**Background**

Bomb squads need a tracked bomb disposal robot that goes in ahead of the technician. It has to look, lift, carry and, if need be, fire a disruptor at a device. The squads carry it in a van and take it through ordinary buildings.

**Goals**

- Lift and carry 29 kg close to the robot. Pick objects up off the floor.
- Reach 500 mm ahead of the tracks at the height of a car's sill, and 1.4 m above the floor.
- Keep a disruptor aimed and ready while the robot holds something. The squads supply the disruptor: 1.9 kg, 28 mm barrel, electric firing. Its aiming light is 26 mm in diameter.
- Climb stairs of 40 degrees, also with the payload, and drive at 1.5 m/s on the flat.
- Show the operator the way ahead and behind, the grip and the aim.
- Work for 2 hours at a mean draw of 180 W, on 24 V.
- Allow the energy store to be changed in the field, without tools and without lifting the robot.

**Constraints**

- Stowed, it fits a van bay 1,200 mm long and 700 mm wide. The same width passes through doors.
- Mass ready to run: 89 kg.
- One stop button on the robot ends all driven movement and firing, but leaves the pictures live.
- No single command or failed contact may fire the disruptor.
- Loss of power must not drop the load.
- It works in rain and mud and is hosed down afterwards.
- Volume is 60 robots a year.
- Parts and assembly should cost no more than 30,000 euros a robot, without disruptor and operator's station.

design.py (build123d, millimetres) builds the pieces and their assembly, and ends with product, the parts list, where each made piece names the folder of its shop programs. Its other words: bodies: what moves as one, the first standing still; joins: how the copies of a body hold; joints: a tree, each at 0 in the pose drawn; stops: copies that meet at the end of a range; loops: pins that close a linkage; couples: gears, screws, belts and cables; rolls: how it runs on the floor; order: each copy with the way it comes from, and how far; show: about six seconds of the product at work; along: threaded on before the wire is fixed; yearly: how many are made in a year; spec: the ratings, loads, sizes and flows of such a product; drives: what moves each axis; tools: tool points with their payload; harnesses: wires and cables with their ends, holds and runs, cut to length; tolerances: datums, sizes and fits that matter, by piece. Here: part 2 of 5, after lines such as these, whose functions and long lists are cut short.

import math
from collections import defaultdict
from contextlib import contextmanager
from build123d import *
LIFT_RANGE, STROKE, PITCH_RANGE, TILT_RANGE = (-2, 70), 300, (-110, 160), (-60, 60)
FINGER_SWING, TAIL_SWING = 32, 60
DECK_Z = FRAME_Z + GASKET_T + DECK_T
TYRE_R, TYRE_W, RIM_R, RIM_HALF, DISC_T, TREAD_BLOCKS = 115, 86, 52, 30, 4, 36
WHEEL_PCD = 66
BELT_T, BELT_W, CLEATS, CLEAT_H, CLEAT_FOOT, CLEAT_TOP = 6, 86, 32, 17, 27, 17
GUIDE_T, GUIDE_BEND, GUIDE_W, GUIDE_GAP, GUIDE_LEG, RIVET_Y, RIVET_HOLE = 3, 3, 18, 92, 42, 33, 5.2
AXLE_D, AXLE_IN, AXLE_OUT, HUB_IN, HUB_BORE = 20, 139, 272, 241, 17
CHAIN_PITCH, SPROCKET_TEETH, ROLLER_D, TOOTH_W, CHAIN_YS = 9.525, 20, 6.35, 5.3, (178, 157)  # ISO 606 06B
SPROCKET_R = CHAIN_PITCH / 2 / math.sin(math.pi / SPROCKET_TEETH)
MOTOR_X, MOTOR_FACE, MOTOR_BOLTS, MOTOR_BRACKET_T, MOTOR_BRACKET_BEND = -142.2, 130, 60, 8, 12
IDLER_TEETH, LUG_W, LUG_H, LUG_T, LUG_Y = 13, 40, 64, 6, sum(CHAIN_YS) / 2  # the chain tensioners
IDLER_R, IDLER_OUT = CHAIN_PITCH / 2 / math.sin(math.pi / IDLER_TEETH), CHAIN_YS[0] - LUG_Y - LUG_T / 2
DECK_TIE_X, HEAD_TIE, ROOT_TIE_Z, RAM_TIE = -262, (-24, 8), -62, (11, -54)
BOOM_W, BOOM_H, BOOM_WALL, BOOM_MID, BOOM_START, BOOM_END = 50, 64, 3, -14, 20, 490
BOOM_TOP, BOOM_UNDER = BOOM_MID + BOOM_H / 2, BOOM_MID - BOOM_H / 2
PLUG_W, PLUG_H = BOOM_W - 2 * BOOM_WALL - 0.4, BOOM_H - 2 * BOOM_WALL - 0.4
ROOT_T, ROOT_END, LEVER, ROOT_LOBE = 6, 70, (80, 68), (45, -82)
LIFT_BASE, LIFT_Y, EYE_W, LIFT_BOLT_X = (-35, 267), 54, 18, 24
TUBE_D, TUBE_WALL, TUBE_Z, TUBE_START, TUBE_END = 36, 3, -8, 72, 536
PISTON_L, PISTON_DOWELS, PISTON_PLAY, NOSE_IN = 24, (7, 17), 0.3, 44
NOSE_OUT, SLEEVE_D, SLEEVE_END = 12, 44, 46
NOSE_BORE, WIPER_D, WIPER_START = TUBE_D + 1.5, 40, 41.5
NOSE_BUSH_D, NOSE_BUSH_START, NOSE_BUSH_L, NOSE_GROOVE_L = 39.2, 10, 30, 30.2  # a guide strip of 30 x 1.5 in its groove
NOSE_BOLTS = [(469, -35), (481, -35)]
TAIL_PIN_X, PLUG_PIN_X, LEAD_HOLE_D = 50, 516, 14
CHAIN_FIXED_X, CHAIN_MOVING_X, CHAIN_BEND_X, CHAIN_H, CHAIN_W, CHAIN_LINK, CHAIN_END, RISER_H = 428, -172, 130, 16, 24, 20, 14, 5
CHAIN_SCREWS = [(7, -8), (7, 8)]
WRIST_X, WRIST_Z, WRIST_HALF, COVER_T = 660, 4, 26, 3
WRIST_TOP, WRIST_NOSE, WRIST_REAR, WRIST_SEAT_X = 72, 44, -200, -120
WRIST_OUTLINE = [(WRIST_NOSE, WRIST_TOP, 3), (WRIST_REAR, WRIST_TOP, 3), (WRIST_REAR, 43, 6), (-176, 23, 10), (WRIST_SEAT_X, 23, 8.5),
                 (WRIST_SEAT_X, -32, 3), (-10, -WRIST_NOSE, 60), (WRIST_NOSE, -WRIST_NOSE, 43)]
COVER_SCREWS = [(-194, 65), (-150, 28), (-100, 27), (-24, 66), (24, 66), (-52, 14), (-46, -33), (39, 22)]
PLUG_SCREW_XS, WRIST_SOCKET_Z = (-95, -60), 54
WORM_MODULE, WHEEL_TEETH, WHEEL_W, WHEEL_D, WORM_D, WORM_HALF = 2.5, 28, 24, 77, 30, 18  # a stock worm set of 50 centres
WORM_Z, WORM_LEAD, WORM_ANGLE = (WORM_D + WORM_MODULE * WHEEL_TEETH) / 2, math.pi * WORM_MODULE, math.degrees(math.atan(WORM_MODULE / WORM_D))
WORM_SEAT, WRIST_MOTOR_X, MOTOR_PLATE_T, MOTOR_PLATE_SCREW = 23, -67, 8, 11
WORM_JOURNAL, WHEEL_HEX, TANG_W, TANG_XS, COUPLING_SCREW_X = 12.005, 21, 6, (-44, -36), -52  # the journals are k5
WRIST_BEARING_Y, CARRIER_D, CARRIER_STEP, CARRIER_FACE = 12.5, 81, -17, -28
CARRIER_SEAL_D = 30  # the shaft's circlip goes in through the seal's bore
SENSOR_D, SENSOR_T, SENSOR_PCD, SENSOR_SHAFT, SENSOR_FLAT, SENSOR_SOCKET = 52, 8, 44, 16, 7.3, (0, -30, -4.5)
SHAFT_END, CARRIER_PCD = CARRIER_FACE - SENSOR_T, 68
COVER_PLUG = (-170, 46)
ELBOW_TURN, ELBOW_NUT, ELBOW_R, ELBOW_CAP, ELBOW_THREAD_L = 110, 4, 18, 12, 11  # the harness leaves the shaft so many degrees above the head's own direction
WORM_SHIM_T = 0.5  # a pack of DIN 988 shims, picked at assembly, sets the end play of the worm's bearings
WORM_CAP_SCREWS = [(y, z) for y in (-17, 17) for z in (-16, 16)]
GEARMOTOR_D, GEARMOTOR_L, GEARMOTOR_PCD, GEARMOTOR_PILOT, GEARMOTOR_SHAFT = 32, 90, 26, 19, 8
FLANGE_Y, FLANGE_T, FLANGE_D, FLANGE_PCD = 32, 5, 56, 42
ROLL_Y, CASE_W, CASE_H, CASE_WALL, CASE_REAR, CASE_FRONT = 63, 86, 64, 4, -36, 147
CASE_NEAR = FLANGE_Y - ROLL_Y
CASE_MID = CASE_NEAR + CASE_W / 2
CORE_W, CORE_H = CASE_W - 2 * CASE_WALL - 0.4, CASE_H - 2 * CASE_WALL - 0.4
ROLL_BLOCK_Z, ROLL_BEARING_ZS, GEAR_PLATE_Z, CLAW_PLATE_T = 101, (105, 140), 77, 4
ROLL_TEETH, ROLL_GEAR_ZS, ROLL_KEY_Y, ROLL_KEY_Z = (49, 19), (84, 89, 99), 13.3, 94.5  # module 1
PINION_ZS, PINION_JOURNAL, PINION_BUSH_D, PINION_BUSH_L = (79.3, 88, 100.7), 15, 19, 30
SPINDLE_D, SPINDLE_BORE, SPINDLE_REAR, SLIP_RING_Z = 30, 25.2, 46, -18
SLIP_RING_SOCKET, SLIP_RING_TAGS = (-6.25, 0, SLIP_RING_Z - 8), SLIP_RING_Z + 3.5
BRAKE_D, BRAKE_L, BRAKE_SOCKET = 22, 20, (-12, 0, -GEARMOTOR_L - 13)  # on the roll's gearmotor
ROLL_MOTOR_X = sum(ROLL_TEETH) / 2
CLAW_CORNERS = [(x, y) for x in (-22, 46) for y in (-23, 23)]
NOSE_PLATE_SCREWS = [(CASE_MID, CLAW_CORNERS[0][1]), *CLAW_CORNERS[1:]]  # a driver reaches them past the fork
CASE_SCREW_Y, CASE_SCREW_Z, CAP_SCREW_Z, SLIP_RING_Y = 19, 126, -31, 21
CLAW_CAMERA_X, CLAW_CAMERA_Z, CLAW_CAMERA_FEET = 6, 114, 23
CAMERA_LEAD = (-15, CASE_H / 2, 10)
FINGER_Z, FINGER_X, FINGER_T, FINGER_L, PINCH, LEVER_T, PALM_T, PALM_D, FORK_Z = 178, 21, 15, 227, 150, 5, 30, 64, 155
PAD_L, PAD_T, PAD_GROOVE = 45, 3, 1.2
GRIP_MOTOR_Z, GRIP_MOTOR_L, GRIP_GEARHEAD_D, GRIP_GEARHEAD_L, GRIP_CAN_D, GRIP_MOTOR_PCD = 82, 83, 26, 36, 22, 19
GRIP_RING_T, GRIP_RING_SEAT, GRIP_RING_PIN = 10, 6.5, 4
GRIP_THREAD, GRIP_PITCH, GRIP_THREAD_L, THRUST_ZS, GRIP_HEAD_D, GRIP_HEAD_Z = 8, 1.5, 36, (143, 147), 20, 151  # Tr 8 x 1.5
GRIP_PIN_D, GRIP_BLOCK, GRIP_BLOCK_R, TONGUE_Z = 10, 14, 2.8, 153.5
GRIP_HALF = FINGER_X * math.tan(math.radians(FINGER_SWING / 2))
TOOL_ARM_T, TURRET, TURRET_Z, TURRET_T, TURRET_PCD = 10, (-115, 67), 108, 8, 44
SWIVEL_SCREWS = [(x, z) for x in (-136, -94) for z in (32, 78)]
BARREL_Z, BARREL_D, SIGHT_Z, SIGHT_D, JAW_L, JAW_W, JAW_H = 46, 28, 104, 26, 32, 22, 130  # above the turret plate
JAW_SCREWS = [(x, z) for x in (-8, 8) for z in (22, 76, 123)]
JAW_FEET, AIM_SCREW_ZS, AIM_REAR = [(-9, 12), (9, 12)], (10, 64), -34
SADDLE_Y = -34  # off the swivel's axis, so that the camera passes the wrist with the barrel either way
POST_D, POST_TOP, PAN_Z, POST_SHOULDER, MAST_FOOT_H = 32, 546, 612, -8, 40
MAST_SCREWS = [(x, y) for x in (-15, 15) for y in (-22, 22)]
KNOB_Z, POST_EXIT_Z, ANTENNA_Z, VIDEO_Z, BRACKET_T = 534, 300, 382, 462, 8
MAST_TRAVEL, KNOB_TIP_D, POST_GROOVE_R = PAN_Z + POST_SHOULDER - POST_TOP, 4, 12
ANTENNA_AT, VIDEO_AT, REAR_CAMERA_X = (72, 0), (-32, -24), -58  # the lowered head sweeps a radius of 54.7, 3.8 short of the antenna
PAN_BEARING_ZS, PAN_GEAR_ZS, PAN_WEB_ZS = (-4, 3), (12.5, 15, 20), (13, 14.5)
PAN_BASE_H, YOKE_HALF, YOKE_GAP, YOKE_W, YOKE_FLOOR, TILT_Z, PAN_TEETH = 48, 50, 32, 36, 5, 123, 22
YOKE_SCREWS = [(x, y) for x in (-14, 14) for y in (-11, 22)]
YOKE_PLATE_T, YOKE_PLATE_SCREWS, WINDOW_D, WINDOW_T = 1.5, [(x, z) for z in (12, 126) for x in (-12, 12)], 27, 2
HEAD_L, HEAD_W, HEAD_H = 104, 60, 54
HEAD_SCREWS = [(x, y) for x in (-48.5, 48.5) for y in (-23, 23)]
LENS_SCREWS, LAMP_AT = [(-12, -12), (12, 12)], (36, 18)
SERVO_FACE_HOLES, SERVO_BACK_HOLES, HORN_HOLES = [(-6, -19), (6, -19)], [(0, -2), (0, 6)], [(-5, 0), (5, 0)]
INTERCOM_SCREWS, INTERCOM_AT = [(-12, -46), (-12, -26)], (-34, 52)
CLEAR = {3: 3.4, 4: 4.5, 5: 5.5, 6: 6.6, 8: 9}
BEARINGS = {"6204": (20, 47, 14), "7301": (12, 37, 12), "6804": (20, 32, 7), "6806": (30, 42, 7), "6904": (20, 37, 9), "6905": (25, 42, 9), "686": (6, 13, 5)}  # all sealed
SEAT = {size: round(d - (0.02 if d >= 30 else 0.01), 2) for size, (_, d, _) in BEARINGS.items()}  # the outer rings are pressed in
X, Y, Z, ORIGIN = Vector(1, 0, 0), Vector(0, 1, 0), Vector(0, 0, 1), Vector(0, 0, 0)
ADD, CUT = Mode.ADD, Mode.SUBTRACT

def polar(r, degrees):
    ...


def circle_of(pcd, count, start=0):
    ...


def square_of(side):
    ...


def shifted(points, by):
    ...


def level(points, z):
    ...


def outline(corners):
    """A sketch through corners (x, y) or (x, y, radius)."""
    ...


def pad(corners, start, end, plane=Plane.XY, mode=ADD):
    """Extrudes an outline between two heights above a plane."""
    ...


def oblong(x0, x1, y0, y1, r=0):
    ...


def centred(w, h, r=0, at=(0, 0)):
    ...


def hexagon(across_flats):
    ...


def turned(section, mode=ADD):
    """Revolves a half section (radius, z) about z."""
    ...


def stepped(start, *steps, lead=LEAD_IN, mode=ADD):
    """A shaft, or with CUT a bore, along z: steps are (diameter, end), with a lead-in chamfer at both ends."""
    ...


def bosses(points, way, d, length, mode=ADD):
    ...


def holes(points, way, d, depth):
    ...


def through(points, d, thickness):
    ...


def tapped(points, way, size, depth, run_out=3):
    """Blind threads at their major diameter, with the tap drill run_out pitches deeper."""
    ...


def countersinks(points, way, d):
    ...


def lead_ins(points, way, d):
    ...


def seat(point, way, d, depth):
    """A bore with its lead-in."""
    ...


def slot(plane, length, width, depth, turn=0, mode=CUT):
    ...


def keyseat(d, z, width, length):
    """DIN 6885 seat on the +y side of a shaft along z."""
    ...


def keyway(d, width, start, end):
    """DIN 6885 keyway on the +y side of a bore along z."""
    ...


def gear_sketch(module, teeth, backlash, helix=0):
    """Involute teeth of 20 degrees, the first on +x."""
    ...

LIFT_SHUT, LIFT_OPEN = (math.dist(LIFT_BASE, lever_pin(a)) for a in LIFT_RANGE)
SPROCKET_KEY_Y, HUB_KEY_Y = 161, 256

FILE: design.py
def make_boom_nose():
    """Carries the inner tube's front bush and its wiper; z runs along the boom from the box tube's end."""
    with BuildPart() as nose:
        pad(centred(PLUG_W, PLUG_H, 2, (0, BOOM_MID)), -NOSE_IN, 0)
        pad(centred(BOOM_W, BOOM_H, 4, (0, BOOM_MID)), 0, NOSE_OUT)
        bosses([(0, TUBE_Z, 0)], Z, SLEEVE_D, SLEEVE_END)
        holes([(0, TUBE_Z, -NOSE_IN)], Z, NOSE_BORE, NOSE_IN + SLEEVE_END)
        holes([(0, TUBE_Z, NOSE_BUSH_START)], Z, NOSE_BUSH_D, NOSE_GROOVE_L)  # closed at both ends, as the tube drags the bush both ways
        seat((0, TUBE_Z, SLEEVE_END), -Z, WIPER_D, SLEEVE_END - WIPER_START)
        holes([(-BOOM_W / 2, z, x - BOOM_END) for x, z in NOSE_BOLTS], X, CLEAR[4], BOOM_W)
    return nose.part


def make_boom_piston():  # the rear guide, which keeps the inner tube from turning
    with BuildPart() as piston:
        pad(centred(BOOM_W - 2 * BOOM_WALL - PISTON_PLAY, BOOM_H - 2 * BOOM_WALL - PISTON_PLAY, 3, (0, BOOM_MID)), 0, PISTON_L)
        through([(0, BOOM_UNDER + BOOM_WALL + 1.5 - 8)], 16, PISTON_L)  # passes the tips of the clips' screws
        seat((0, TUBE_Z, PISTON_L), -Z, TUBE_D + 0.1, PISTON_L)
        holes([(0, BOOM_UNDER, z) for z in PISTON_DOWELS], Y, 6, 26)
    return piston.part


def make_inner_tube():
    with BuildPart() as tube:
        bosses([(TUBE_START, 0, 0)], X, TUBE_D, TUBE_END - TUBE_START)
        holes([(TUBE_START, 0, 0)], X, TUBE_D - 2 * TUBE_WALL, TUBE_END - TUBE_START)
        holes([(TUBE_START + x, 0, 0) for x in PISTON_DOWELS], -Z, 6.1, TUBE_D)
        holes([(PLUG_PIN_X, -TUBE_D, 0)], Y, 6.1, 2 * TUBE_D)
    return tube.part


def make_tube_plug():  # joins the inner tube, its actuator's rod and the wrist
    start = TUBE_END - 40
    with BuildPart() as plug:
        stepped(start, (TUBE_D - 2 * TUBE_WALL - 0.2, TUBE_END), (TUBE_D, WRIST_X + WRIST_SEAT_X), (24.96, WRIST_X - 50))
        holes([(0, 0, start)], Z, 14.5, 30)
        holes([(-TUBE_D / 2, 0, PLUG_PIN_X)], X, 5.98, TUBE_D)
        holes([(-TUBE_D / 2, 0, WRIST_X + x) for x in PLUG_SCREW_XS], X, 6, TUBE_D)
    return plug.part


# ======== Wrists

COVER_Y = COVER_T - WRIST_HALF
CARRIER_SCREWS = circle_of(CARRIER_PCD, 4, 45)
WRIST_BEARING_OUT, WORM_END = WRIST_BEARING_Y + BEARINGS["6905"][2], WORM_SEAT + BEARINGS["7301"][2]
MOTOR_PLATE_SCREWS = [(WRIST_MOTOR_X + MOTOR_PLATE_T / 2, y, WRIST_TOP) for y in (-MOTOR_PLATE_SCREW, MOTOR_PLATE_SCREW)]


def make_wrist_housing():
    with BuildPart() as housing:
        pad(WRIST_OUTLINE, -WRIST_HALF, -COVER_Y, Plane.XZ)
        # The motor's pocket, the wheel's chamber and the worm's bore
        pad([(-40, WORM_Z - 17, 7), (-40, WORM_Z + 17, 7), (-188, WORM_Z + 17, 7), (-188, WORM_Z - 6, 7), (-175, WORM_Z - 17, 7)], -17, -COVER_Y, Plane.XZ, CUT)
        for d, floor in ((CARRIER_D, CARRIER_STEP + 0.1), (WHEEL_D + 2, WRIST_BEARING_Y), (SEAT["6905"], WRIST_BEARING_OUT), (35, WRIST_HALF)):
            holes([(0, COVER_Y, 0)], Y, d, floor - COVER_Y)
        for d, mouth, way in ((CARRIER_D, COVER_Y, Y), (SEAT["6905"], WRIST_BEARING_Y, Y), (35, WRIST_HALF, -Y)):
            lead_ins([mouth * Y], way, d)
        seat((WRIST_NOSE, 0, WORM_Z), -X, SEAT["7301"], WRIST_NOSE + WORM_END)
        holes([(WRIST_NOSE, 0, WORM_Z)], -X, 24, WRIST_NOSE + 47)
        seat((WRIST_SEAT_X, 0, TUBE_Z - WRIST_Z), X, 25, 73)
        holes([(x, COVER_Y, TUBE_Z - WRIST_Z) for x in PLUG_SCREW_XS], Y, CLEAR[6], -COVER_Y)
        tapped([(x, COVER_Y, z) for x, z in COVER_SCREWS], Y, 3, 6)
        tapped([(WRIST_NOSE, y, WORM_Z + z) for y, z in WORM_CAP_SCREWS], -X, 4, 9.5)
        holes(level(shifted(CHAIN_SCREWS, (CHAIN_MOVING_X, 0)), WRIST_TOP), -Z, 3, 6)
        holes([(WRIST_REAR, 0, WRIST_SOCKET_Z)], X, 8, 16)
        holes(MOTOR_PLATE_SCREWS, -Z, CLEAR[4], 6)
        countersinks(MOTOR_PLATE_SCREWS, -Z, 9)
    return housing.part


def make_wrist_cover():
    with BuildPart() as cover:
        pad(WRIST_OUTLINE, 0, COVER_T)
        through([(0, 0)], SENSOR_D + 0.6, COVER_T)
        through(COVER_SCREWS + CARRIER_SCREWS, CLEAR[3], COVER_T)
        through([COVER_PLUG], 12, COVER_T)
        through([(x, TUBE_Z - WRIST_Z) for x in PLUG_SCREW_XS], CLEAR[6], COVER_T)
    return cover.part


def make_worm_cap():
    with BuildPart() as cap:
        pad(centred(46, 43, 4), 0, 4)
        bosses([ORIGIN], -Z, 36.9, WRIST_NOSE - WORM_END - WORM_SHIM_T)
        holes([(0, 0, -3)], -Z, 30, WRIST_NOSE - WORM_END)
        through(WORM_CAP_SCREWS, CLEAR[4], 4)
    return cap.part


def make_bearing_carrier():
    """Screwed to the cover, so that it cannot turn. Its boss passes through, and takes the shaft's seal and the potentiometer."""
    with BuildPart() as carrier:
        stepped(CARRIER_FACE, (SENSOR_D, COVER_Y), (CARRIER_D - 0.04, CARRIER_STEP), (SENSOR_D, -WRIST_BEARING_Y))
        stepped(CARRIER_FACE, (CARRIER_SEAL_D, CARRIER_FACE + 4.5), (33, -WRIST_BEARING_OUT), (SEAT["6904"], -WRIST_BEARING_Y), mode=CUT)
        tapped(level(circle_of(SENSOR_PCD, 4, 45), CARRIER_FACE), Z, 3, 6)
        holes(level(CARRIER_SCREWS, COVER_Y), Z, 3, CARRIER_STEP - COVER_Y)
    return carrier.part


def make_chain_riser():
    with BuildPart() as riser:
        pad(oblong(-10, CHAIN_END, -CHAIN_W / 2, CHAIN_W / 2, 2), 0, RISER_H)
        through(CHAIN_SCREWS, CLEAR[3], RISER_H)
    return riser.part


def make_motor_plate():
    with BuildPart() as plate:
        pad(oblong(-16.5, 16.5, -16.5, 17, 2), 0, MOTOR_PLATE_T)
        through([(0, 0)], GEARMOTOR_PILOT + 0.2, MOTOR_PLATE_T)
        through(circle_of(GEARMOTOR_PCD, 4), CLEAR[3], MOTOR_PLATE_T)
        tapped([(x, 17, MOTOR_PLATE_T / 2) for x in (-MOTOR_PLATE_SCREW, MOTOR_PLATE_SCREW)], -Y, 4, 8.5)
    return plate.part


WORM_TIP, WORM_ROOT = WORM_D / 2 + WORM_MODULE, WORM_D / 2 - 1.25 * WORM_MODULE
WORM_GAP = WORM_LEAD / 2 - 2.5 * WORM_MODULE * math.tan(math.radians(20))


def make_worm():  # single start, right hand
    flare = (WORM_TIP + 0.5 - WORM_ROOT) * math.tan(math.radians(20))
    with BuildPart() as groove:
        with BuildLine():
            Helix(WORM_LEAD, WORM_LEAD, WORM_D / 2)
        with BuildSketch(Plane.XZ):
            Polygon((WORM_ROOT, -WORM_GAP / 2), (WORM_TIP + 0.5, -WORM_GAP / 2 - flare), (WORM_TIP + 0.5, WORM_GAP / 2 + flare), (WORM_ROOT, WORM_GAP / 2), align=None)
        sweep(is_frenet=True)
    with BuildPart() as worm:
        stepped(-WORM_SEAT, (19, -WORM_HALF), (2 * WORM_TIP, WORM_HALF), (19, WORM_SEAT))
        for turn in range(-3, 3):
            add(Pos(0, 0, (turn + 0.25) * WORM_LEAD) * groove.part, mode=CUT)
        stepped(-WORM_SEAT, (WORM_JOURNAL + 0.01, WORM_SEAT), mode=CUT)
        keyway(WORM_JOURNAL, 4, -WORM_SEAT, WORM_SEAT)
    return worm.part


def make_worm_shaft():
    with BuildPart() as shaft:
        stepped(TANG_XS[0], (WORM_JOURNAL, WORM_END))
        keyseat(WORM_JOURNAL, 0, 4, 25)
        for hand in (-1, 1):
            pad(centred(4, 14, at=(hand * (TANG_W / 2 + 2), 0)), *TANG_XS, mode=CUT)
    return shaft.part


def make_worm_coupling():  # keyed on the gearmotor; its slot takes the worm's tang
    start, end = WRIST_MOTOR_X + 2.5, TANG_XS[1] - 0.5
    with BuildPart() as coupling:
        stepped(start, (18, end))
        stepped(start, (GEARMOTOR_SHAFT + 0.02, end), lead=0.3, mode=CUT)
        keyway(GEARMOTOR_SHAFT, 3, start, end)
        pad(centred(TANG_W + 0.2, 20), TANG_XS[0] - 0.5, end, mode=CUT)
        holes([COUPLING_SCREW_X * Z], X, 4, 9)
    return coupling.part


def make_worm_wheel():  # throated: each gap curves round the worm, at its lead angle
    pitch = 360 / WHEEL_TEETH
    sector = outline([polar(r, hand * 0.48 * pitch) for r, hand in ((20, -1), (WHEEL_D / 2 - 1.1, -1), (WHEEL_D / 2 - 1.1, 1), (20, 1))])
    gap = (sector - Rot(0, 0, pitch / 2) * gear_sketch(WORM_MODULE, WHEEL_TEETH, 0.8)).face()
    gash = Rot(-WORM_ANGLE, 0, 0) * revolve(gap, Axis((WORM_Z, 0, 0), Y), 130).rotate(Axis((WORM_Z, 0, 0), Y), -65)
    with BuildPart() as wheel:
        stepped(0.2 - WRIST_BEARING_Y, (30, -WHEEL_W / 2), (WHEEL_D, WHEEL_W / 2), (30, WRIST_BEARING_Y), lead=0)
        Torus(WORM_Z, WORM_D / 2 - WORM_MODULE + 0.4, mode=CUT)
        for hand in (-1, 1):
            turned(centred(11, 14, at=(21.5, hand * WHEEL_W / 2)), CUT)
        add([Rot(0, 0, (k + 0.5) * pitch) * gash for k in range(WHEEL_TEETH)], mode=CUT)
        pad(hexagon(WHEEL_HEX + 0.1), -WRIST_BEARING_Y, WRIST_BEARING_Y, mode=CUT)
    return wheel.part


def make_wrist_shaft():
    with BuildPart() as shaft:
        stepped(SHAFT_END, (SENSOR_SHAFT - 0.04, CARRIER_FACE), (20, -WRIST_BEARING_OUT - 1.3), (19, -WRIST_BEARING_OUT), (20, WRIST_BEARING_Y),  # DIN 471 groove
                (25, WRIST_BEARING_OUT), (28, FLANGE_Y - FLANGE_T), (FLANGE_D, FLANGE_Y), (19.9, FLANGE_Y + 3.5))
        pad(hexagon(WHEEL_HEX), -WRIST_BEARING_Y, WRIST_BEARING_Y)
        pad(oblong(SENSOR_FLAT - 0.04, 10, -10, 10), SHAFT_END, CARRIER_FACE, mode=CUT)
        stepped(SHAFT_END, (10, FLANGE_Y + 3.5), lead=1, mode=CUT)
        stepped(SHAFT_END, (12, SHAFT_END + ELBOW_THREAD_L), (10.5, SHAFT_END + ELBOW_THREAD_L + 4.5), lead=0, mode=CUT)  # M12 x 1.5 for the elbow gland
        bolts = level(circle_of(FLANGE_PCD, 6), FLANGE_Y - FLANGE_T)
        holes(bolts, Z, CLEAR[5], FLANGE_T)
        countersinks(bolts, Z, 11.2)
    return shaft.part


# ======== Claw

CASE_SCREWS = {hand: [(CASE_MID + hand * CASE_W / 2, y, CASE_SCREW_Z) for y in (-CASE_SCREW_Y, CASE_SCREW_Y)] for hand in (-1, 1)}
CLAW_CAMERA_SCREWS = [(CLAW_CAMERA_X + x, CASE_H / 2, CLAW_CAMERA_Z) for x in (-CLAW_CAMERA_FEET, CLAW_CAMERA_FEET)]


def make_claw_case():
    with BuildPart() as case:
        pad(centred(CASE_W, CASE_H, 8, (CASE_MID, 0)), CASE_REAR, CASE_FRONT)
        pad(centred(CASE_W - 2 * CASE_WALL, CASE_H - 2 * CASE_WALL, 4, (CASE_MID, 0)), CASE_REAR, CASE_FRONT, mode=CUT)
        holes([(CASE_NEAR, 0, 0)], X, 20, CASE_WALL)
        holes([(CASE_NEAR, y, z) for y, z in circle_of(FLANGE_PCD, 6)], X, CLEAR[5], CASE_WALL)
        for hand in (-1, 1):
            holes(CASE_SCREWS[hand], -hand * X, CLEAR[4], CASE_WALL)
            holes([(CASE_MID, hand * CASE_H / 2, CAP_SCREW_Z)], -hand * Y, CLEAR[4], CASE_WALL)
        holes(CLAW_CAMERA_SCREWS, -Y, CLEAR[4], CASE_WALL)
        holes([CAMERA_LEAD], -Y, 8, CASE_WALL)
    return case.part


def make_nut_ring():
    with BuildPart() as ring:
        pad(centred(47, 52, 20), 0, 6)
        through([(0, 0)], 26, 6)
        through(circle_of(FLANGE_PCD, 6, 30), 5, 6)
    return ring.part


def make_claw_cap():
    with BuildPart() as cap:
        pad(centred(CASE_W, CASE_H, 8), -3, 0)
        pad(centred(CORE_W, CORE_H, 4), 0, 9)
        pad(centred(CORE_W - 6, CORE_H - 12, 7), 0, 9, mode=CUT)
        holes([(0, -CASE_H / 2, CAP_SCREW_Z - CASE_REAR)], Y, 4, CASE_H)
    return cap.part


def make_roll_block():
    play = (CASE_H - CORE_H) / 2
    with BuildPart() as block:
        pad(centred(CORE_W, CORE_H, 4, (CASE_MID, 0)), ROLL_BLOCK_Z, CASE_FRONT)
        seat(CASE_FRONT * Z, -Z, SEAT["6806"], CASE_FRONT - ROLL_BEARING_ZS[0])
        holes([(0, 0, ROLL_BLOCK_Z)], Z, 39, 10)
        seat((ROLL_MOTOR_X, 0, ROLL_BLOCK_Z), Z, PINION_BUSH_D, CASE_FRONT - ROLL_BLOCK_Z)
        tapped(level(NOSE_PLATE_SCREWS, CASE_FRONT), -Z, 4, 9.5)
        tapped(level(CLAW_CORNERS, ROLL_BLOCK_Z), Z, 4, 6.5)
        for hand in (-1, 1):
            tapped([Vector(p) - hand * play * X for p in CASE_SCREWS[hand]], -hand * X, 4, 10)
        tapped([Vector(p) - play * Y for p in CLAW_CAMERA_SCREWS], -Y, 4, 10)
    return block.part


def make_claw_nose_plate():
    with BuildPart() as plate:
        pad(centred(CASE_W, CASE_H, 8, (CASE_MID, 0)), 0, CLAW_PLATE_T)
        seat(CLAW_PLATE_T * Z, -Z, 38, CLAW_PLATE_T)
        through(NOSE_PLATE_SCREWS, CLEAR[4], CLAW_PLATE_T)
        countersinks(level(NOSE_PLATE_SCREWS, CLAW_PLATE_T), -Z, 9)
    return plate.part


def make_gear_plate():
    with BuildPart() as plate:
        pad(centred(CORE_W - 0.6, CORE_H - 0.6, 4, (CASE_MID, 0)), 0, CLAW_PLATE_T)
        through([(0, 0)], 32, CLAW_PLATE_T)
        through([(ROLL_MOTOR_X, 0)], GEARMOTOR_PILOT + 0.1, CLAW_PLATE_T)
        through(shifted(circle_of(GEARMOTOR_PCD, 4, 45), (ROLL_MOTOR_X, 0)), CLEAR[3], CLAW_PLATE_T)
        through(CLAW_CORNERS, 4.2, CLAW_PLATE_T)
        through([(0, -SLIP_RING_Y), (0, SLIP_RING_Y)], 3, CLAW_PLATE_T)
    return plate.part


def make_roll_spindle():
    top, groove = FINGER_Z + 10, ROLL_GEAR_ZS[0]
    with BuildPart() as spindle:
        stepped(SPINDLE_REAR, (SPINDLE_D, groove - 1.6), (28.6, groove), (SPINDLE_D, CASE_FRONT), (32, CASE_FRONT + 5), (42, FORK_Z + 2), (PALM_D, top))  # DIN 471 groove
        stepped(SPINDLE_REAR, (GRIP_GEARHEAD_D + 0.1, GRIP_MOTOR_Z + 0.3), (SPINDLE_BORE, GRIP_MOTOR_Z + GRIP_RING_T), (24, THRUST_ZS[1]), (9, GRIP_HEAD_Z - 0.5),
                (GRIP_HEAD_D, top), mode=CUT)
        pad(centred(PALM_D + 2, FINGER_T + 0.4), FORK_Z, top, mode=CUT)
        for hand in (-1, 1):
            pad(centred(PALM_D, 20, at=(0, hand * (PALM_T / 2 + 10))), FORK_Z, top, mode=CUT)
        holes([(x, -PALM_T / 2, FINGER_Z) for x in (-FINGER_X, FINGER_X)], Y, 8.1, PALM_T)
        holes([(-SPINDLE_D / 2, 0, GRIP_MOTOR_Z + GRIP_RING_PIN)], X, 4.1, SPINDLE_D)
        slot(Plane((0, ROLL_KEY_Y, ROLL_KEY_Z), Z, Y), 20, 6, 4)
    return spindle.part


def make_roll_spacer():
    start, end = ROLL_BEARING_ZS[0] + BEARINGS["6806"][2], ROLL_BEARING_ZS[1]
    with BuildPart() as spacer:
        stepped(start, (34, end), lead=0.3)
        stepped(start, (30.2, end), lead=0.3, mode=CUT)
    return spacer.part


def make_roll_gear():
    hub, start, end = ROLL_GEAR_ZS
    with BuildPart() as gear:
        extrude(Pos(0, 0, start) * gear_sketch(1, ROLL_TEETH[0], 0.1), end - start, dir=Z)
        stepped(hub, (44, end), (37.5, ROLL_BEARING_ZS[0] - 0.6), (33.5, ROLL_BEARING_ZS[0]), lead=0.3)
        stepped(hub, (SPINDLE_D + 0.04, ROLL_BEARING_ZS[0]), mode=CUT)
        pad(oblong(-3, 3, 0, ROLL_KEY_Y + 4.2), hub, ROLL_BEARING_ZS[0], mode=CUT)  # for a DIN 6885-3 key
    return gear.part


def make_roll_pinion():  # its own journal bears the mesh; it floats on the gearmotor's key, which gives it torque only
    (hub, start, end), tip = PINION_ZS, ROLL_BLOCK_Z + PINION_BUSH_L
    with BuildPart() as pinion:
        extrude(Pos(0, 0, start) * gear_sketch(1, ROLL_TEETH[1], 0.1), end - start, dir=Z)
        stepped(hub, (16, end), (PINION_JOURNAL - 0.04, tip), lead=0.3)
        stepped(hub, (GEARMOTOR_SHAFT + 0.1, end), (11.5, tip), lead=0.3, mode=CUT)
        keyway(GEARMOTOR_SHAFT, 3, hub, end)
    return pinion.part


GRIP_PIN_Z, GRIP_LEAN = FINGER_Z - GRIP_HALF, FINGER_SWING / 2
GRIP_TIP_Z = round(THRUST_ZS[0] - GRIP_THREAD_L - 2 * GRIP_HALF)
GRIP_MOTOR_SCREWS = circle_of(GRIP_MOTOR_PCD, 2, 90)


def make_grip_ring():  # carries the grip motor, and takes the nut's thrust as the claw opens
    with BuildPart() as ring:
        stepped(0, (SPINDLE_BORE - 0.1, GRIP_RING_T))
        through([(0, 0)], 13, GRIP_RING_T)
        pad(centred(7, 30), GRIP_RING_SEAT, GRIP_RING_T, mode=CUT)
        through(GRIP_MOTOR_SCREWS, CLEAR[3], GRIP_RING_T)
        holes([(-SPINDLE_D / 2, 0, GRIP_RING_PIN)], X, 4, SPINDLE_D)
    return ring.part


def make_slip_ring_sleeve():  # on the grip motor's can; it houses the motor's leads and turns the slip ring's rotor
    start, end = SLIP_RING_Z + 0.5, GRIP_MOTOR_Z - GRIP_MOTOR_L + 8
    with BuildPart() as sleeve:
        stepped(start, (GRIP_CAN_D + 2.5, end), lead=0.3)
        stepped(start, (GRIP_CAN_D + 0.05, SLIP_RING_TAGS), (GRIP_CAN_D - 1, end - 8), (GRIP_CAN_D + 0.05, end), lead=0.3, mode=CUT)
    return sleeve.part


def make_grip_nut():  # turns against a needle thrust bearing; its slot takes the blade of the motor's shaft
    start, end = GRIP_MOTOR_Z + 1, THRUST_ZS[0]
    with BuildPart() as nut:
        stepped(start, (12.6, GRIP_MOTOR_Z + GRIP_RING_T + 0.2), (23.9, end))
        stepped(start, (8.5, end - GRIP_THREAD_L), (GRIP_THREAD, end), lead=0, mode=CUT)
        pad(centred(14, 3.05), start, start + 7, mode=CUT)
    return nut.part


def make_grip_screw():  # slides in the spindle; its tongue lies between the fingers' levers
    top = GRIP_PIN_Z + 10
    with BuildPart() as screw:
        stepped(GRIP_TIP_Z, (GRIP_THREAD, GRIP_HEAD_Z), (GRIP_HEAD_D - 0.08, top))
        for hand in (-1, 1):
            pad(centred(22, 10, at=(0, hand * (FINGER_T / 2 - LEVER_T + 4.9))), TONGUE_Z, top, mode=CUT)
        holes([(0, -5, GRIP_PIN_Z)], Y, GRIP_PIN_D - 0.02, 10)
    return screw.part


def make_grip_block():  # turns on the grip pin and slides in a finger's lever
    with BuildPart() as block:
        pad(centred(GRIP_BLOCK, GRIP_BLOCK - 0.08, GRIP_BLOCK_R), 0, LEVER_T - 0.1)
        through([(0, 0)], GRIP_PIN_D + 0.03, LEVER_T)
    return block.part


JAW_FACES = [((5, 213), (5, 160)), ((1, PINCH), (40, 84))]
FINGER_OUTLINE = [(13.5, -12, 13), (44, -10, 40), (72, 16, 40), (84, 40, 8), (23, 162, 30), (16, FINGER_L, 3), (0, FINGER_L), (0, 218), (*JAW_FACES[0][0], 3),
                  (*JAW_FACES[0][1], 3), (*JAW_FACES[1][0], 2), (*JAW_FACES[1][1], 50), (38, 28, 26), (13.5, 12, 2)]
FINGER_WINDOWS = [[(31, -5), (41, -4), (47, 0), (38, 8), (31, 4)], [(51, 2), (66, 16), (60, 22), (45, 8)], [(69, 20), (78, 38), (71, 41), (62, 25)],
                  [(28, 8), (38, 13), (42, 11), (50, 18), (39, 25), (26, 15)], [(53, 21), (66, 42), (44, 47), (41, 31)],
                  [(43, 51), (60, 47), (43, 78)], [(10, 143), (23, 150), (19, 158), (7, 152)],
                  [(9, 162), (19, 163), (17, 183), (8.5, 183)], [(8, 187), (17, 187), (14.5, 209), (8, 209)]]
LEVER_EYE = Pos(0, -GRIP_HALF) * Rot(0, 0, GRIP_LEAN)
FINGER_SHANK = Pos(44, 97) * Rot(0, 0, 118.5)  # the middle of its long slot


def make_finger():
    """Drawn shut: x from the claw's axis, y from the line of the two pins."""
    half = GRIP_BLOCK / 2
    with BuildPart() as finger:
        pad(FINGER_OUTLINE, 0, FINGER_T)
        pad([(-11.5, -17, 10.5), (7, -17, 20), (26, -11), (24, 12), (9, 14.5, 10), (-11.5, 14.5, 10)], 0, LEVER_T, Plane(LEVER_EYE))
        pad([(-half - 0.4, -half, GRIP_BLOCK_R), (half + 2.5, -half, 4.5), (half + 2.5, half, 4.5), (-half - 0.4, half, GRIP_BLOCK_R)], 0, LEVER_T, Plane(LEVER_EYE), CUT)
        for window in FINGER_WINDOWS:
            pad([(x, y, 2.2) for x, y in window], 0, FINGER_T, mode=CUT)
        slot(Plane(FINGER_SHANK), 96, 5.5, FINGER_T)
        holes([(FINGER_SHANK * Pos(20 * k - 20, y)).position for k in range(4) for y in (-6.6, 6.6)], Z, 3, FINGER_T)
        through([(FINGER_X, 0)], 8.1, FINGER_T)
    return finger.part


def make_finger_pad():  # cut from cross-ribbed sheet, as a load may pull along the finger or across it
    with BuildPart() as rubber:
        pad(oblong(0, PAD_L, -FINGER_T / 2, FINGER_T / 2, 2), 0, PAD_T)
        for x in range(5, PAD_L, 5):
            pad(centred(PAD_GROOVE, FINGER_T + 2, at=(x, 0)), PAD_T - PAD_GROOVE, PAD_T, mode=CUT)
        for y in (-2.5, 2.5):
            pad(centred(PAD_L + 2, PAD_GROOVE, at=(PAD_L / 2, y)), PAD_T - PAD_GROOVE, PAD_T, mode=CUT)
    return rubber.part


def make_claw_guard():
    """x along the claw, y upward from its axis."""
    with BuildPart() as guard:
        pad([(118, 26, 3), (118, -24, 4), (52, -24, 3), (52, -78, 5), (138, -78, 5), (138, 26, 3)], 0, 3)
        for x0, x1 in ((57, 98), (104, 128)):
            for y0, y1 in ((-58, -33), (-73, -63)):
                pad(oblong(x0, x1, y0, y1, 3), 0, 3, mode=CUT)
        through([(CASE_SCREW_Z, y) for y in (-CASE_SCREW_Y, CASE_SCREW_Y)], CLEAR[4], 3)
    return guard.part


# ======== Tool head

def make_tool_arm():
    with BuildPart() as arm:
        pad([(30, -30, 28), (30, 34, 28), (-84, 90, 10), (-146, 90, 6), (-146, 20, 6), (-30, -30, 28)], 0, TOOL_ARM_T)
        seat(TOOL_ARM_T * Z, -Z, 20, TOOL_ARM_T)
        through(circle_of(FLANGE_PCD, 6, 30), 5, TOOL_ARM_T)
        through(SWIVEL_SCREWS, CLEAR[5], TOOL_ARM_T)
    return arm.part


TURRET_SCREWS = circle_of(TURRET_PCD, 2)


def make_turret_plate():
    feet = shifted(JAW_FEET, (0, SADDLE_Y))
    with BuildPart() as plate:
        pad([(-30, SADDLE_Y - 2, 12), (30, SADDLE_Y - 2, 12), (30, 30, 29), (-30, 30, 29)], 0, TURRET_T)
        through(TURRET_SCREWS + feet, CLEAR[6], TURRET_T)
        countersinks(level(feet, 0), Z, 13.5)
    return plate.part


def jaw_blank(start):
    pad([(0.5, start), (JAW_W, start), (JAW_W, JAW_H, 2), (0.5, JAW_H)], -JAW_L / 2, JAW_L / 2, Plane.YZ)
    for z, d in ((BARREL_Z, BARREL_D), (SIGHT_Z, SIGHT_D)):
        holes([(-JAW_L / 2, 0, z)], X, d, JAW_L)


def make_tool_saddle():
    with BuildPart() as saddle:
        jaw_blank(0)
        tapped([(x, 0.5, z) for x, z in JAW_SCREWS], Y, 5, 10)
        tapped(level(JAW_FEET, 0), Z, 6, 13.6)
        tapped([(0, JAW_W, z) for z in AIM_SCREW_ZS], -Y, 5, 9.5)
    return saddle.part

def make_tool_clamp():
    with BuildPart() as clamp:
        jaw_blank(14)
        holes([(x, 0, z) for x, z in JAW_SCREWS], Y, CLEAR[5], JAW_W)
    return clamp.part


# ======== Mast

def make_mast_foot():
    with BuildPart() as foot:
        pad(centred(46, 58, 5), 0, MAST_FOOT_H)
        seat(MAST_FOOT_H * Z, -Z, POST_D + 0.2, MAST_FOOT_H)
        through(MAST_SCREWS, CLEAR[5], MAST_FOOT_H)
        holes([(0, 0, z) for z in (10, 30)], -X, 6, 23)
    return foot.part


def make_lower_post():
    with BuildPart() as post:
        stepped(DECK_Z, (POST_D, POST_TOP), lead=0)
        stepped(DECK_Z, (POST_D - 4, POST_TOP), lead=0, mode=CUT)
        holes([(0, 0, KNOB_Z)], -X, CLEAR[6], POST_D)
        holes([(0, 0, POST_EXIT_Z)], -X, 12, POST_D)
    return post.part


def make_post_collar():
    with BuildPart() as collar:
        stepped(-32, (44, 12))
        stepped(-32, (POST_D + 0.2, 12), mode=CUT)
        holes([(0, 0, 0), (0, 0, -24)], -X, 6, 22)
    return collar.part


def make_upper_post():
    with BuildPart() as post:
        stepped(-110, (POST_D - 4.3, POST_SHOULDER), (POST_D, PAN_BEARING_ZS[0] - 1), (23.5, PAN_BEARING_ZS[0]), (20, 9.9), (12, 20))
        stepped(-110, (20, -20), (8, 20), mode=CUT)
        # The knob's tip runs in a closed groove, which keeps the head straight and stops it at the top
        slot(Plane((-POST_GROOVE_R, 0, KNOB_Z - PAN_Z + MAST_TRAVEL / 2 + 0.5), Z, -X), MAST_TRAVEL + KNOB_TIP_D + 1, KNOB_TIP_D + 0.1, 3)
    return post.part


def make_antenna_bracket():
    x, y = ANTENNA_AT
    with BuildPart() as bracket:
        pad([(REAR_CAMERA_X - 14, -18, 4), (-20, -24, 10), (14, -24, 14), (x + 17, y - 16, 14), (x + 17, y + 16, 14), (14, 24, 14), (-20, 24, 10),
             (REAR_CAMERA_X - 14, 18, 4)], 0, BRACKET_T)
        through([(0, 0)], POST_D + 0.3, BRACKET_T)
        through([ANTENNA_AT], 10, BRACKET_T)
        through([(REAR_CAMERA_X, -9), (REAR_CAMERA_X, 9)], CLEAR[4], BRACKET_T)
        holes([(0, 0, BRACKET_T / 2)], Y, 4, 24)
    return bracket.part


def make_video_bracket():
    x, y = VIDEO_AT
    with BuildPart() as bracket:
        pad([(x - 16, y - 14, 12), (x + 16, y - 14, 12), (22, -18, 14), (22, 24, 14), (-18, 24, 12), (x - 16, y + 12, 12)], 0, BRACKET_T)
        through([(0, 0)], POST_D + 0.3, BRACKET_T)
        through([VIDEO_AT], 10, BRACKET_T)
        holes([(0, 0, BRACKET_T / 2)], Y, 4, 24)
    return bracket.part


INTERCOM_HOLES = shifted([(-8, 0), (8, 0)], INTERCOM_AT)


def make_intercom_bracket():
    x, z = INTERCOM_AT
    with BuildPart() as bracket:
        pad([(-4, -54, 4), (-4, -18, 3), (-24, -14, 6), (x + 16, z + 8, 4), (x - 16, z + 8, 4), (x - 8, -10, 20), (-24, -54, 6)], 0, 3)
        through(INTERCOM_SCREWS + INTERCOM_HOLES, CLEAR[4], 3)
    return bracket.part


def make_pan_base():
    with BuildPart() as base:
        pad(centred(YOKE_W, 2 * YOKE_HALF, 2), PAN_BEARING_ZS[0], PAN_BASE_H)
        # Room for the gears and the servo, and the bearings' seat
        pad(oblong(-11, 11, -YOKE_HALF + 2, 0, 4.5), 22, PAN_BASE_H, mode=CUT)
        holes([(0, 0, PAN_WEB_ZS[1]), (0, -PAN_TEETH, PAN_GEAR_ZS[0])], Z, 27, PAN_BASE_H)
        holes([(0, 35, 4)], Z, 22, PAN_BASE_H)
        seat(PAN_BEARING_ZS[0] * Z, Z, SEAT["6804"], 2 * BEARINGS["6804"][2])
        # A web reaches under the post's gear, so that the head cannot be pulled off its bearings
        stepped(PAN_BEARING_ZS[0], (27, PAN_WEB_ZS[0]), (20, PAN_WEB_ZS[1]), lead=0, mode=CUT)
        tapped(level(YOKE_SCREWS, PAN_BASE_H), -Z, 3, 6)
        for hand in (-1, 1):
            tapped([(x, hand * YOKE_HALF, z) for x, z in YOKE_PLATE_SCREWS[:2]], -hand * Y, 3, 7.5)
    return base.part


def make_pan_gear():  # pressed on the post
    hub, start, end = PAN_GEAR_ZS
    with BuildPart() as gear:
        extrude(Pos(0, 0, start) * gear_sketch(1, PAN_TEETH, 0.1), end - start, dir=Z)
        stepped(hub, (17, end), lead=0)
        stepped(hub, (11.97, end), lead=0.3, mode=CUT)
    return gear.part


def make_pan_pinion():
    with BuildPart() as pinion:
        extrude(gear_sketch(1, PAN_TEETH, 0.2), 5, dir=Z)
        through(HORN_HOLES + [(0, 0)], CLEAR[3], 5)
    return pinion.part


def yoke_outline(foot):
    return [(-YOKE_W / 2, foot), (YOKE_W / 2, foot), (YOKE_W / 2, TILT_Z + 16, 16), (-YOKE_W / 2, TILT_Z + 16, 16)]


def make_camera_yoke():
    with BuildPart() as yoke:
        pad(yoke_outline(PAN_BASE_H), -YOKE_HALF, YOKE_HALF, Plane.XZ)
        pad(oblong(-YOKE_GAP, YOKE_GAP, PAN_BASE_H + YOKE_FLOOR, TILT_Z + 26, 4.5), -YOKE_W / 2, YOKE_W / 2, Plane.YZ, CUT)
        holes(level(YOKE_SCREWS + shifted(SERVO_BACK_HOLES, (0, -PAN_TEETH)), PAN_BASE_H), Z, CLEAR[3], YOKE_FLOOR)
        holes([PAN_BASE_H * Z], Z, 8, YOKE_FLOOR)  # the grommet of the camera's cable
        holes([(0, YOKE_GAP, TILT_Z)], Y, 5.98, YOKE_HALF)
        for d, depth in ((CLEAR[3], YOKE_HALF - YOKE_GAP), (6, 6)):
            holes([(x, -YOKE_HALF, TILT_Z) for x, _ in HORN_HOLES], Y, d, depth)
        for hand in (-1, 1):
            tapped([(x, hand * YOKE_HALF, z) for x, z in YOKE_PLATE_SCREWS[2:]], -hand * Y, 3, 7.5)
    return yoke.part


def make_yoke_plate():
    with BuildPart() as plate:
        pad(yoke_outline(PAN_BEARING_ZS[0]), 0, YOKE_PLATE_T)
        through(YOKE_PLATE_SCREWS, CLEAR[3], YOKE_PLATE_T)
    return plate.part


def make_camera_housing():
    with BuildPart() as housing:
        pad(centred(HEAD_L, HEAD_W, 3), -HEAD_H / 2, HEAD_H / 2)
        pad([(-45, 23, 7), (-45, -27, 7), (16, -27, 7), (26, -24, 7), (45, -24, 7), (45, 23, 7)], -HEAD_H / 2 + 3, HEAD_H / 2, mode=CUT)
        tapped(level(HEAD_SCREWS, HEAD_H / 2), -Z, 3, 7)
        holes([(HEAD_L / 2, 0, 0)], -X, 22.5, 7)
        holes([(HEAD_L / 2, 0, 0)], -X, WINDOW_D + 0.2, WINDOW_T)
        holes([(HEAD_L / 2, y, z) for y, z in LENS_SCREWS], -X, CLEAR[3], 7)
        seat(-HEAD_W / 2 * Y, Y, 22, 3)
        holes([(y, -HEAD_W / 2, x) for x, y in SERVO_FACE_HOLES], Y, CLEAR[3], 3)
        holes([(LAMP_AT[0], -HEAD_W / 2, LAMP_AT[1])], Y, 6, 8)
        seat(HEAD_W / 2 * Y, -Y, SEAT["686"], 5)
        holes([(0, HEAD_W / 2, 0)], -Y, 10, 7)
        holes([(0, HEAD_TIE[1], -HEAD_H / 2)], Z, 8, 3)
    return housing.part


def make_camera_lid():
    with BuildPart() as lid:
        pad(oblong(-HEAD_L / 2, HEAD_L / 2 + 3, -HEAD_W / 2, HEAD_W / 2, 3), 0, 2)
        through(HEAD_SCREWS, CLEAR[3], 2)
    return lid.part


# ======== Standard parts

def make_cap_screw(d, length):
    with BuildPart() as screw:
        stepped(-length, (d, 0), ({3: 5.5, 4: 7, 5: 8.5, 6: 10, 8: 13}[d], d), lead=d / 10)
        pad(hexagon(0.8 * d), 0.45 * d, d, mode=CUT)
    return screw.part


def make_button_screw(d, length):
    r, h = {3: 5.7, 4: 7.6, 5: 9.5, 6: 10.5, 8: 14}[d] / 2, 0.55 * d
    with BuildPart() as screw:
        turned([(0, -length), (d / 2, -length), (d / 2, 0), (r, 0), (r, 0.15 * h), (0.9 * r, 0.4 * h), (0.42 * r, h), (0, h)])
        pad(hexagon(0.6 * d), 0.3 * h, h, mode=CUT)
    return screw.part


def make_countersunk_screw(d, length):
    with BuildPart() as screw:
        turned([(0, -length), (d / 2, -length), (d / 2, -0.62 * d), (1.12 * d, 0), (0, 0)])
        pad(hexagon(0.62 * d), -0.4 * d, 0, mode=CUT)
    return screw.part


def make_set_screw(d, length):
    with BuildPart() as screw:
        stepped(-length, (d, 0))
        pad(hexagon(d / 2), -0.4 * length, 0, mode=CUT)
    return screw.part


def make_wheel_bolt():
    with BuildPart() as bolt:
        stepped(-16, (8, 0))
        pad(hexagon(13), 0, 5.3)
    return bolt.part


def make_lock_nut(d):
    flats, height = {4: (7, 3.2), 5: (8, 4.4), 6: (10, 5.2), 8: (13, 6.8)}[d]
    with BuildPart() as nut:
        pad(hexagon(flats), 0, height)
        bosses([ORIGIN], Z, 0.9 * flats, height + max(1.8, 0.3 * d))
        through([(0, 0)], d, 2 * height)
    return nut.part


def make_panel_nut(d, flats=None, height=4):
    with BuildPart() as nut:
        pad(hexagon(flats or d + 4), 0, height)
        through([(0, 0)], d, height)
    return nut.part


def make_clinch_nut():
    with BuildPart() as nut:
        stepped(-0.9, (8.7, 0), (11, 4), lead=0)
        holes([(0, 0, -1)], Z, 6, 5)
    return nut.part


def make_slot_nut():
    """For an 8 mm slot; z = 0 bears under the lips."""
    with BuildPart() as nut:
        pad([(-3.9, 2), (-3.9, 0), (-8, 0), (-8, -3), (-5, -6), (5, -6), (8, -3), (8, 0), (3.9, 0), (3.9, 2)], -10, 10, Plane.YZ)
        pad(centred(10, 10), 0, 2, mode=CUT)
        holes([(0, 0, -6)], Z, 8, 8)
    return nut.part


def make_ring(bore, d, width):
    with BuildPart() as ring:
        turned(oblong(bore / 2, d / 2, 0, width))
    return ring.part


def make_bearing_ring(size, inner):
    """The bore is in the middle of its band to ISO 492, and so grips a shaft of the nominal size."""
    bore, d, width = BEARINGS[size]
    race = bore + 0.32 * (d - bore)
    return make_ring(bore - 0.005, race, width) if inner else make_ring(race + 0.6, d, width)


def make_clip(bore, d, thickness, gap):
    with BuildPart() as clip:
        turned(oblong(bore / 2, d / 2, 0, thickness))
        pad(oblong(0, d, -gap / 2, gap / 2), 0, thickness, mode=CUT)
    return clip.part


def make_dowel(d, length):
    with BuildPart() as dowel:
        stepped(0, (d, length))
    return dowel.part


def make_track_rivet():
    """Its wide head bears on the carcass; it is closed on the guide."""
    grip = GUIDE_T + BELT_T
    with BuildPart() as rivet:
        stepped(-grip - 1.5, (14, -grip), (5, 0), (8, 2.4), lead=1)
    return rivet.part


def make_key(width, length, height=None):
    with BuildPart() as key:
        slot(Plane(ORIGIN, Z, Y), length, width, height or width, mode=ADD)
    return key.part


def make_clevis_pin(d, grip):
    groove = {8: 0.8, 10: 1.1}[d]
    with BuildPart() as pin:
        stepped(-grip - 4, (d, -grip - 0.3 - groove), (d - 2, -grip - 0.3), (d, 0), (d + 4, 2))
    return pin.part


def make_pillar(d, length, stud=0):
    with BuildPart() as pillar:
        pad(hexagon({3: 5, 4: 6, 5: 10}[d]), 0, length)
        holes([(0, 0, length)], -Z, d, 12)
        if stud:
            bosses([ORIGIN], -Z, d, stud)
        else:
            holes([ORIGIN], Z, d, 12)
    return pillar.part


def make_eye_bolt():
    with BuildPart() as bolt:
        stepped(-14, (8, 0), (20, 6))
        with Locations((0, 0, 19)):
            Torus(14, 4, rotation=(90, 0, 0))
    return bolt.part


def make_star_knob():
    with BuildPart() as knob:
        stepped(0, (KNOB_TIP_D, 3), (6, 24), (14, 38), (34, 50))
        holes(level(circle_of(36, 5), 38), Z, 13, 12)
    return knob.part


def make_stow_buffer():
    with BuildPart() as buffer:
        stepped(-8, (6, 0), (25, 60))
    return buffer.part


def make_cable_clip(bore):
    """A P-clip; the bundle runs along x, 14 beside the screw."""
    with BuildPart() as clip:
        pad([(-6, 0), (19, 0, 4), (19, 10, 4), (9, 10, 4), (9, 2), (-6, 2)], -5, 5, Plane.YZ)
        holes([(-5, 14, 5)], X, bore, 10)
        through([(0, 0)], CLEAR[3], 2)
    return clip.part


def make_tie_mount():
    """The bundle runs along x."""
    with BuildPart() as mount:
        pad(centred(13, 13, 2), 0, 1.5)
        pad(centred(9, 6), 0, 4.5)
        pad(centred(4, 7), 1.5, 3, mode=CUT)
    return mount.part


def make_grommet(bore, d, length):
    with BuildPart() as grommet:
        stepped(-length, (d, 0), (d + 4, 2))
        stepped(-length, (bore, 2), mode=CUT)
    return grommet.part


def make_elbow_gland():
    """Its thread lies below z = 0; the cap that grips the harness points along x."""
    with BuildPart() as gland:
        stepped(-8, (12, 0), lead=0)
        pad(hexagon(19), 0, ELBOW_NUT)
        holes([-8 * Z], Z, 9, 8 + ELBOW_NUT)
        with BuildSketch(Plane.XY.offset(ELBOW_NUT)):
            Circle(6.5)
            Circle(4.5, mode=CUT)
        revolve(axis=Axis((ELBOW_R, 0, ELBOW_NUT), Y), revolution_arc=90)
        pad(shifted(hexagon(15), (0, ELBOW_NUT + ELBOW_R)), ELBOW_R, ELBOW_R + ELBOW_CAP, Plane.YZ)
        holes([(ELBOW_R, 0, ELBOW_NUT + ELBOW_R)], X, 6, ELBOW_CAP)
    return gland.part


def make_screw_plug():
    with BuildPart() as plug:
        turned([(0, -5), (6, -5), (6, 0), (8.5, 0), (8.5, 3, 2.5), (0, 3)])
        pad(centred(18, 1.6), 1.5, 3, mode=CUT)
    return plug.part


# ======== Bought running gear

def make_tyre():
    half = [(RIM_R, RIM_HALF), (RIM_R + 10, RIM_HALF), (78, TYRE_W / 2, 22), (104, TYRE_W / 2, 16), (TYRE_R, 27, 18)]
    with BuildPart() as tyre:
        turned(half + [(r, -z, *rest) for r, z, *rest in half[::-1]])
        for hand in (-1, 1):
            with Locations((0, 0, hand * 34)), PolarLocations(110, TREAD_BLOCKS, 2.5 * hand):
                Box(18, 4, 24, mode=CUT)
            turned(centred(3, 4, 0.7, (88, hand * (TYRE_W / 2 - 1.2))))  # the sidewall's rib
    return tyre.part


def make_wheel_rim():
    half = [(15.2, DISC_T / 2), (44, DISC_T / 2, 4), (RIM_R - 2, 12, 4), (RIM_R - 2, RIM_HALF + 2, 3), (RIM_R + 9, RIM_HALF + 2), (RIM_R + 9, RIM_HALF), (RIM_R, RIM_HALF)]
    with BuildPart() as rim:
        turned(half + [(r, -z, *rest) for r, z, *rest in half[::-1]])
        holes(level(circle_of(WHEEL_PCD, 4, 20), -DISC_T / 2), Z, CLEAR[8], DISC_T)
        for d, start, length in ((6, 0, 20), (9, 16, 9)):  # the valve and its cap
            bosses([(*polar(41, 65), start)], Z, d, length)
    return rim.part


def make_sprocket():
    with BuildPart() as sprocket:
        stepped(TOOTH_W / 2 - 20, (42, -TOOTH_W / 2), (2 * SPROCKET_R + 4, TOOTH_W / 2))
        with BuildSketch(Plane.XY.offset(-TOOTH_W / 2)):
            with PolarLocations(SPROCKET_R + 3, SPROCKET_TEETH, 90):
                SlotCenterToCenter(6, ROLLER_D + 0.2)
        extrude(amount=TOOTH_W, mode=CUT)
        holes([(0, 0, -20)], Z, AXLE_D, 30)
        keyway(AXLE_D, 6, -20, 10)
        holes([(0, 0, -11)], Y, 6, 30)
    return sprocket.part


def chain_slope(span):
    """The angle at which the lower run rises to the idler, which so takes up the slack of a whole number of links."""
    return math.acos(span / (2 * round(span / CHAIN_PITCH) * CHAIN_PITCH - span))


def lower_run(span, x, r):
    """The height at x of the line that leaves the sprockets at radius r."""
    return (span / 2 - abs(x)) * math.tan(chain_slope(span)) - r / math.cos(chain_slope(span))


def make_chain(span):
    """Side plates as two bands, with the rollers between them."""
    links = round(span / CHAIN_PITCH)
    xs = [span * (k / links - 0.5) for k in range(1, links)]
    wrap = shifted(circle_of(2 * SPROCKET_R, SPROCKET_TEETH, -90)[:SPROCKET_TEETH // 2 + 1], (span / 2, 0))
    with BuildPart() as chain:
        with BuildSketch(Plane.XY.offset(2.9), Plane.XY.offset(-5.4)):
            for r, mode in ((SPROCKET_R + 4, ADD), (SPROCKET_R - 4, CUT)):
                (x, y), = shifted([polar(r, -90 - math.degrees(chain_slope(span)))], (span / 2, 0))
                with BuildLine():
                    Line((-span / 2, r), (span / 2, r))
                    Polyline((x, y), (0, lower_run(span, 0, r)), (-x, y))
                    for hand in (-1, 1):
                        ThreePointArc((hand * span / 2, r), (hand * (span / 2 + r), 0), (hand * x, y))
                make_face(mode=mode)
        extrude(amount=2.5, dir=Z)
        rollers = wrap + [(-x, y) for x, y in wrap] + [(x, y) for x in xs for y in (SPROCKET_R, lower_run(span, x, SPROCKET_R))]
        bosses(level(rollers, -3), Z, ROLLER_D, 6)
    return chain.part


def make_idler_stud():
    """With the inner ring of the idler's ball bearing; z = 0 bears on the lug."""
    with BuildPart() as pin:
        stepped(-18, (8, 0), (16, IDLER_OUT - 4.1), (13.9, IDLER_OUT + 4.1), (16, IDLER_OUT + 6.5))
    return pin.part


def make_idler_sprocket():  # either run may be the tight one: 234 N at rated torque and 720 at peak, on a bearing that bears 1960 at rest
    seat_r = ROLLER_D / 2 + 0.1
    with BuildPart() as idler:
        stepped(-4, (30, -TOOTH_W / 2), (2 * IDLER_R + 3.2, TOOTH_W / 2), (30, 4))
        with BuildSketch(Plane.XY.offset(-TOOTH_W / 2)):
            with PolarLocations(IDLER_R, IDLER_TEETH):
                Circle(seat_r)
                Polygon(polar(seat_r, -115), (2, -4.5), (2, 4.5), polar(seat_r, 115), align=None)
        extrude(amount=TOOTH_W, mode=CUT)
        holes([-4 * Z], Z, 14, 8)
    return idler.part


def make_track_motor():
    with BuildPart() as motor:
        pad(centred(80, 80, 6), -78, 0)
        bosses([ORIGIN], Z, 40, 3)
        bosses([(-40, 0, -40)], -X, 76, 135)
        bosses([(-175, 0, -40)], -X, 64, 32)
        holes([(0, 0, 3)], -Z, AXLE_D + 0.1, 40)
        holes(level(square_of(MOTOR_BOLTS), 0), -Z, 6, 14)
    return motor.part


def make_track_motor_shaft():
    with BuildPart() as shaft:
        stepped(MOTOR_FACE - 36.9, (AXLE_D, CHAIN_YS[0] + 5))
        keyseat(AXLE_D, SPROCKET_KEY_Y, 6, 36)
    return shaft.part


# ======== Bought actuators

def make_lift_actuator():
    """From its rear eye along x, with the motor above the tube."""
    with BuildPart() as case:
        pad([(18, -11), (18, 11), (-11, 11, 10.5), (-11, -11, 10.5)], -EYE_W / 2, EYE_W / 2, Plane.XZ)
        pad(oblong(-20, 20, -18, 56, 14), 18, 108, Plane.YZ)
        pad(oblong(-20.5, 20.5, -18.5, 56.5, 14.5), 36, 40, Plane.YZ)
        loft([Plane.YZ.offset(x) * outline(oblong(-half, half, -half, top, half - 1)) for x, half, top in ((108, 18, 30), (134, 17, 17))])  # the neck
        bosses([(108, 0, 38)], X, 11, 8)
        bosses([(108, 0, 0)], X, 32, LIFT_SHUT - 130)
        bosses([(LIFT_SHUT - 36, 0, 0)], X, 35, 14)  # the wiper's collar
        for x, way, low in ((18, -X, 20), (108, X, 31)):  # the covers' screws
            bosses([(x, y, z) for y in (-13, 13) for z in (low, 46)], way, 5.5, 2)
        holes([(LIFT_SHUT - 166, 0, 0)], X, 24, LIFT_OPEN - LIFT_SHUT + 12)
        holes([(LIFT_SHUT - 166, 0, 0)], X, 20.1, 170)
        holes([(0, -EYE_W / 2, 0)], Y, 10.1, EYE_W)
    return case.part


def make_lift_rod():
    with BuildPart() as rod:
        bosses([(-166, 0, 0)], X, 23.9, 12)
        bosses([(-166, 0, 0)], X, 20, 152)
        pad([(-15, -9), (-8, -11), (11, -11, 10.5), (11, 11, 10.5), (-8, 11), (-15, 9)], -EYE_W / 2, EYE_W / 2, Plane.XZ)
        holes([(0, -EYE_W / 2, 0)], Y, 12.05, EYE_W)
    return rod.part


def make_extension_actuator():
    with BuildPart() as case:
        stepped(TAIL_PIN_X - 9, (16, ROOT_END + 1), (29, TUBE_END - 44))
        stepped(170, (18, 180 + STROKE), (14.1, TUBE_END), lead=0, mode=CUT)
        holes([(-10, 0, TAIL_PIN_X)], X, 6.05, 20)
    return case.part


def make_extension_rod():
    with BuildPart() as rod:
        stepped(170, (17.9, 180), (14, PLUG_PIN_X + 8))
        holes([(-10, 0, PLUG_PIN_X)], X, 6.1, 20)
    return rod.part


def make_gearmotor():
    with BuildPart() as motor:
        stepped(-GEARMOTOR_L, (GEARMOTOR_D - 1, -42), (GEARMOTOR_D, 0), (GEARMOTOR_PILOT, 2))
        stepped(-14, (16.2, -9.9), (GEARMOTOR_SHAFT + 0.1, 2), lead=0, mode=CUT)
        holes(level(circle_of(GEARMOTOR_PCD, 4), 0), -Z, 3, 6)
    return motor.part


def make_braked_gearmotor():
    with BuildPart() as motor:
        add(make_gearmotor())
        bosses([-GEARMOTOR_L * Z], -Z, BRAKE_D, BRAKE_L)
        pad(oblong(BRAKE_SOCKET[0], 0, -10, 10), BRAKE_SOCKET[2] - 4, BRAKE_SOCKET[2] + 4)
    return motor.part


def make_gearmotor_shaft():
    with BuildPart() as shaft:
        stepped(-13.9, (16, -10), (GEARMOTOR_SHAFT, 21))
        slot(Plane((0, GEARMOTOR_SHAFT / 2 - 1.8, 12), Z, Y), 16, 2.98, 3, mode=ADD)  # its key
    return shaft.part


def make_wrist_potentiometer():
    with BuildPart() as case:
        stepped(-SENSOR_T, (36, -3), (SENSOR_D, 0))
        bosses([SENSOR_SOCKET], Y, 6, 14)
        holes([ORIGIN], -Z, 22.1, SENSOR_T)
        holes(level(circle_of(SENSOR_PCD, 4, 45), 0), -Z, CLEAR[3], 3)
    return case.part


def make_potentiometer_hub():
    with BuildPart() as hub:
        turned(oblong(SENSOR_SHAFT / 2, 11, -SENSOR_T, 0))
        pad(oblong(SENSOR_FLAT, 9, -4, 4), -SENSOR_T, 0)
    return hub.part


def make_grip_motor():
    with BuildPart() as motor:
        stepped(-GRIP_MOTOR_L, (GRIP_CAN_D, -GRIP_GEARHEAD_L), (GRIP_GEARHEAD_D, 0), lead=0.2)
        holes([ORIGIN], -Z, 6.1, 14)
        holes(level(GRIP_MOTOR_SCREWS, 0), -Z, 3, 6)
    return motor.part
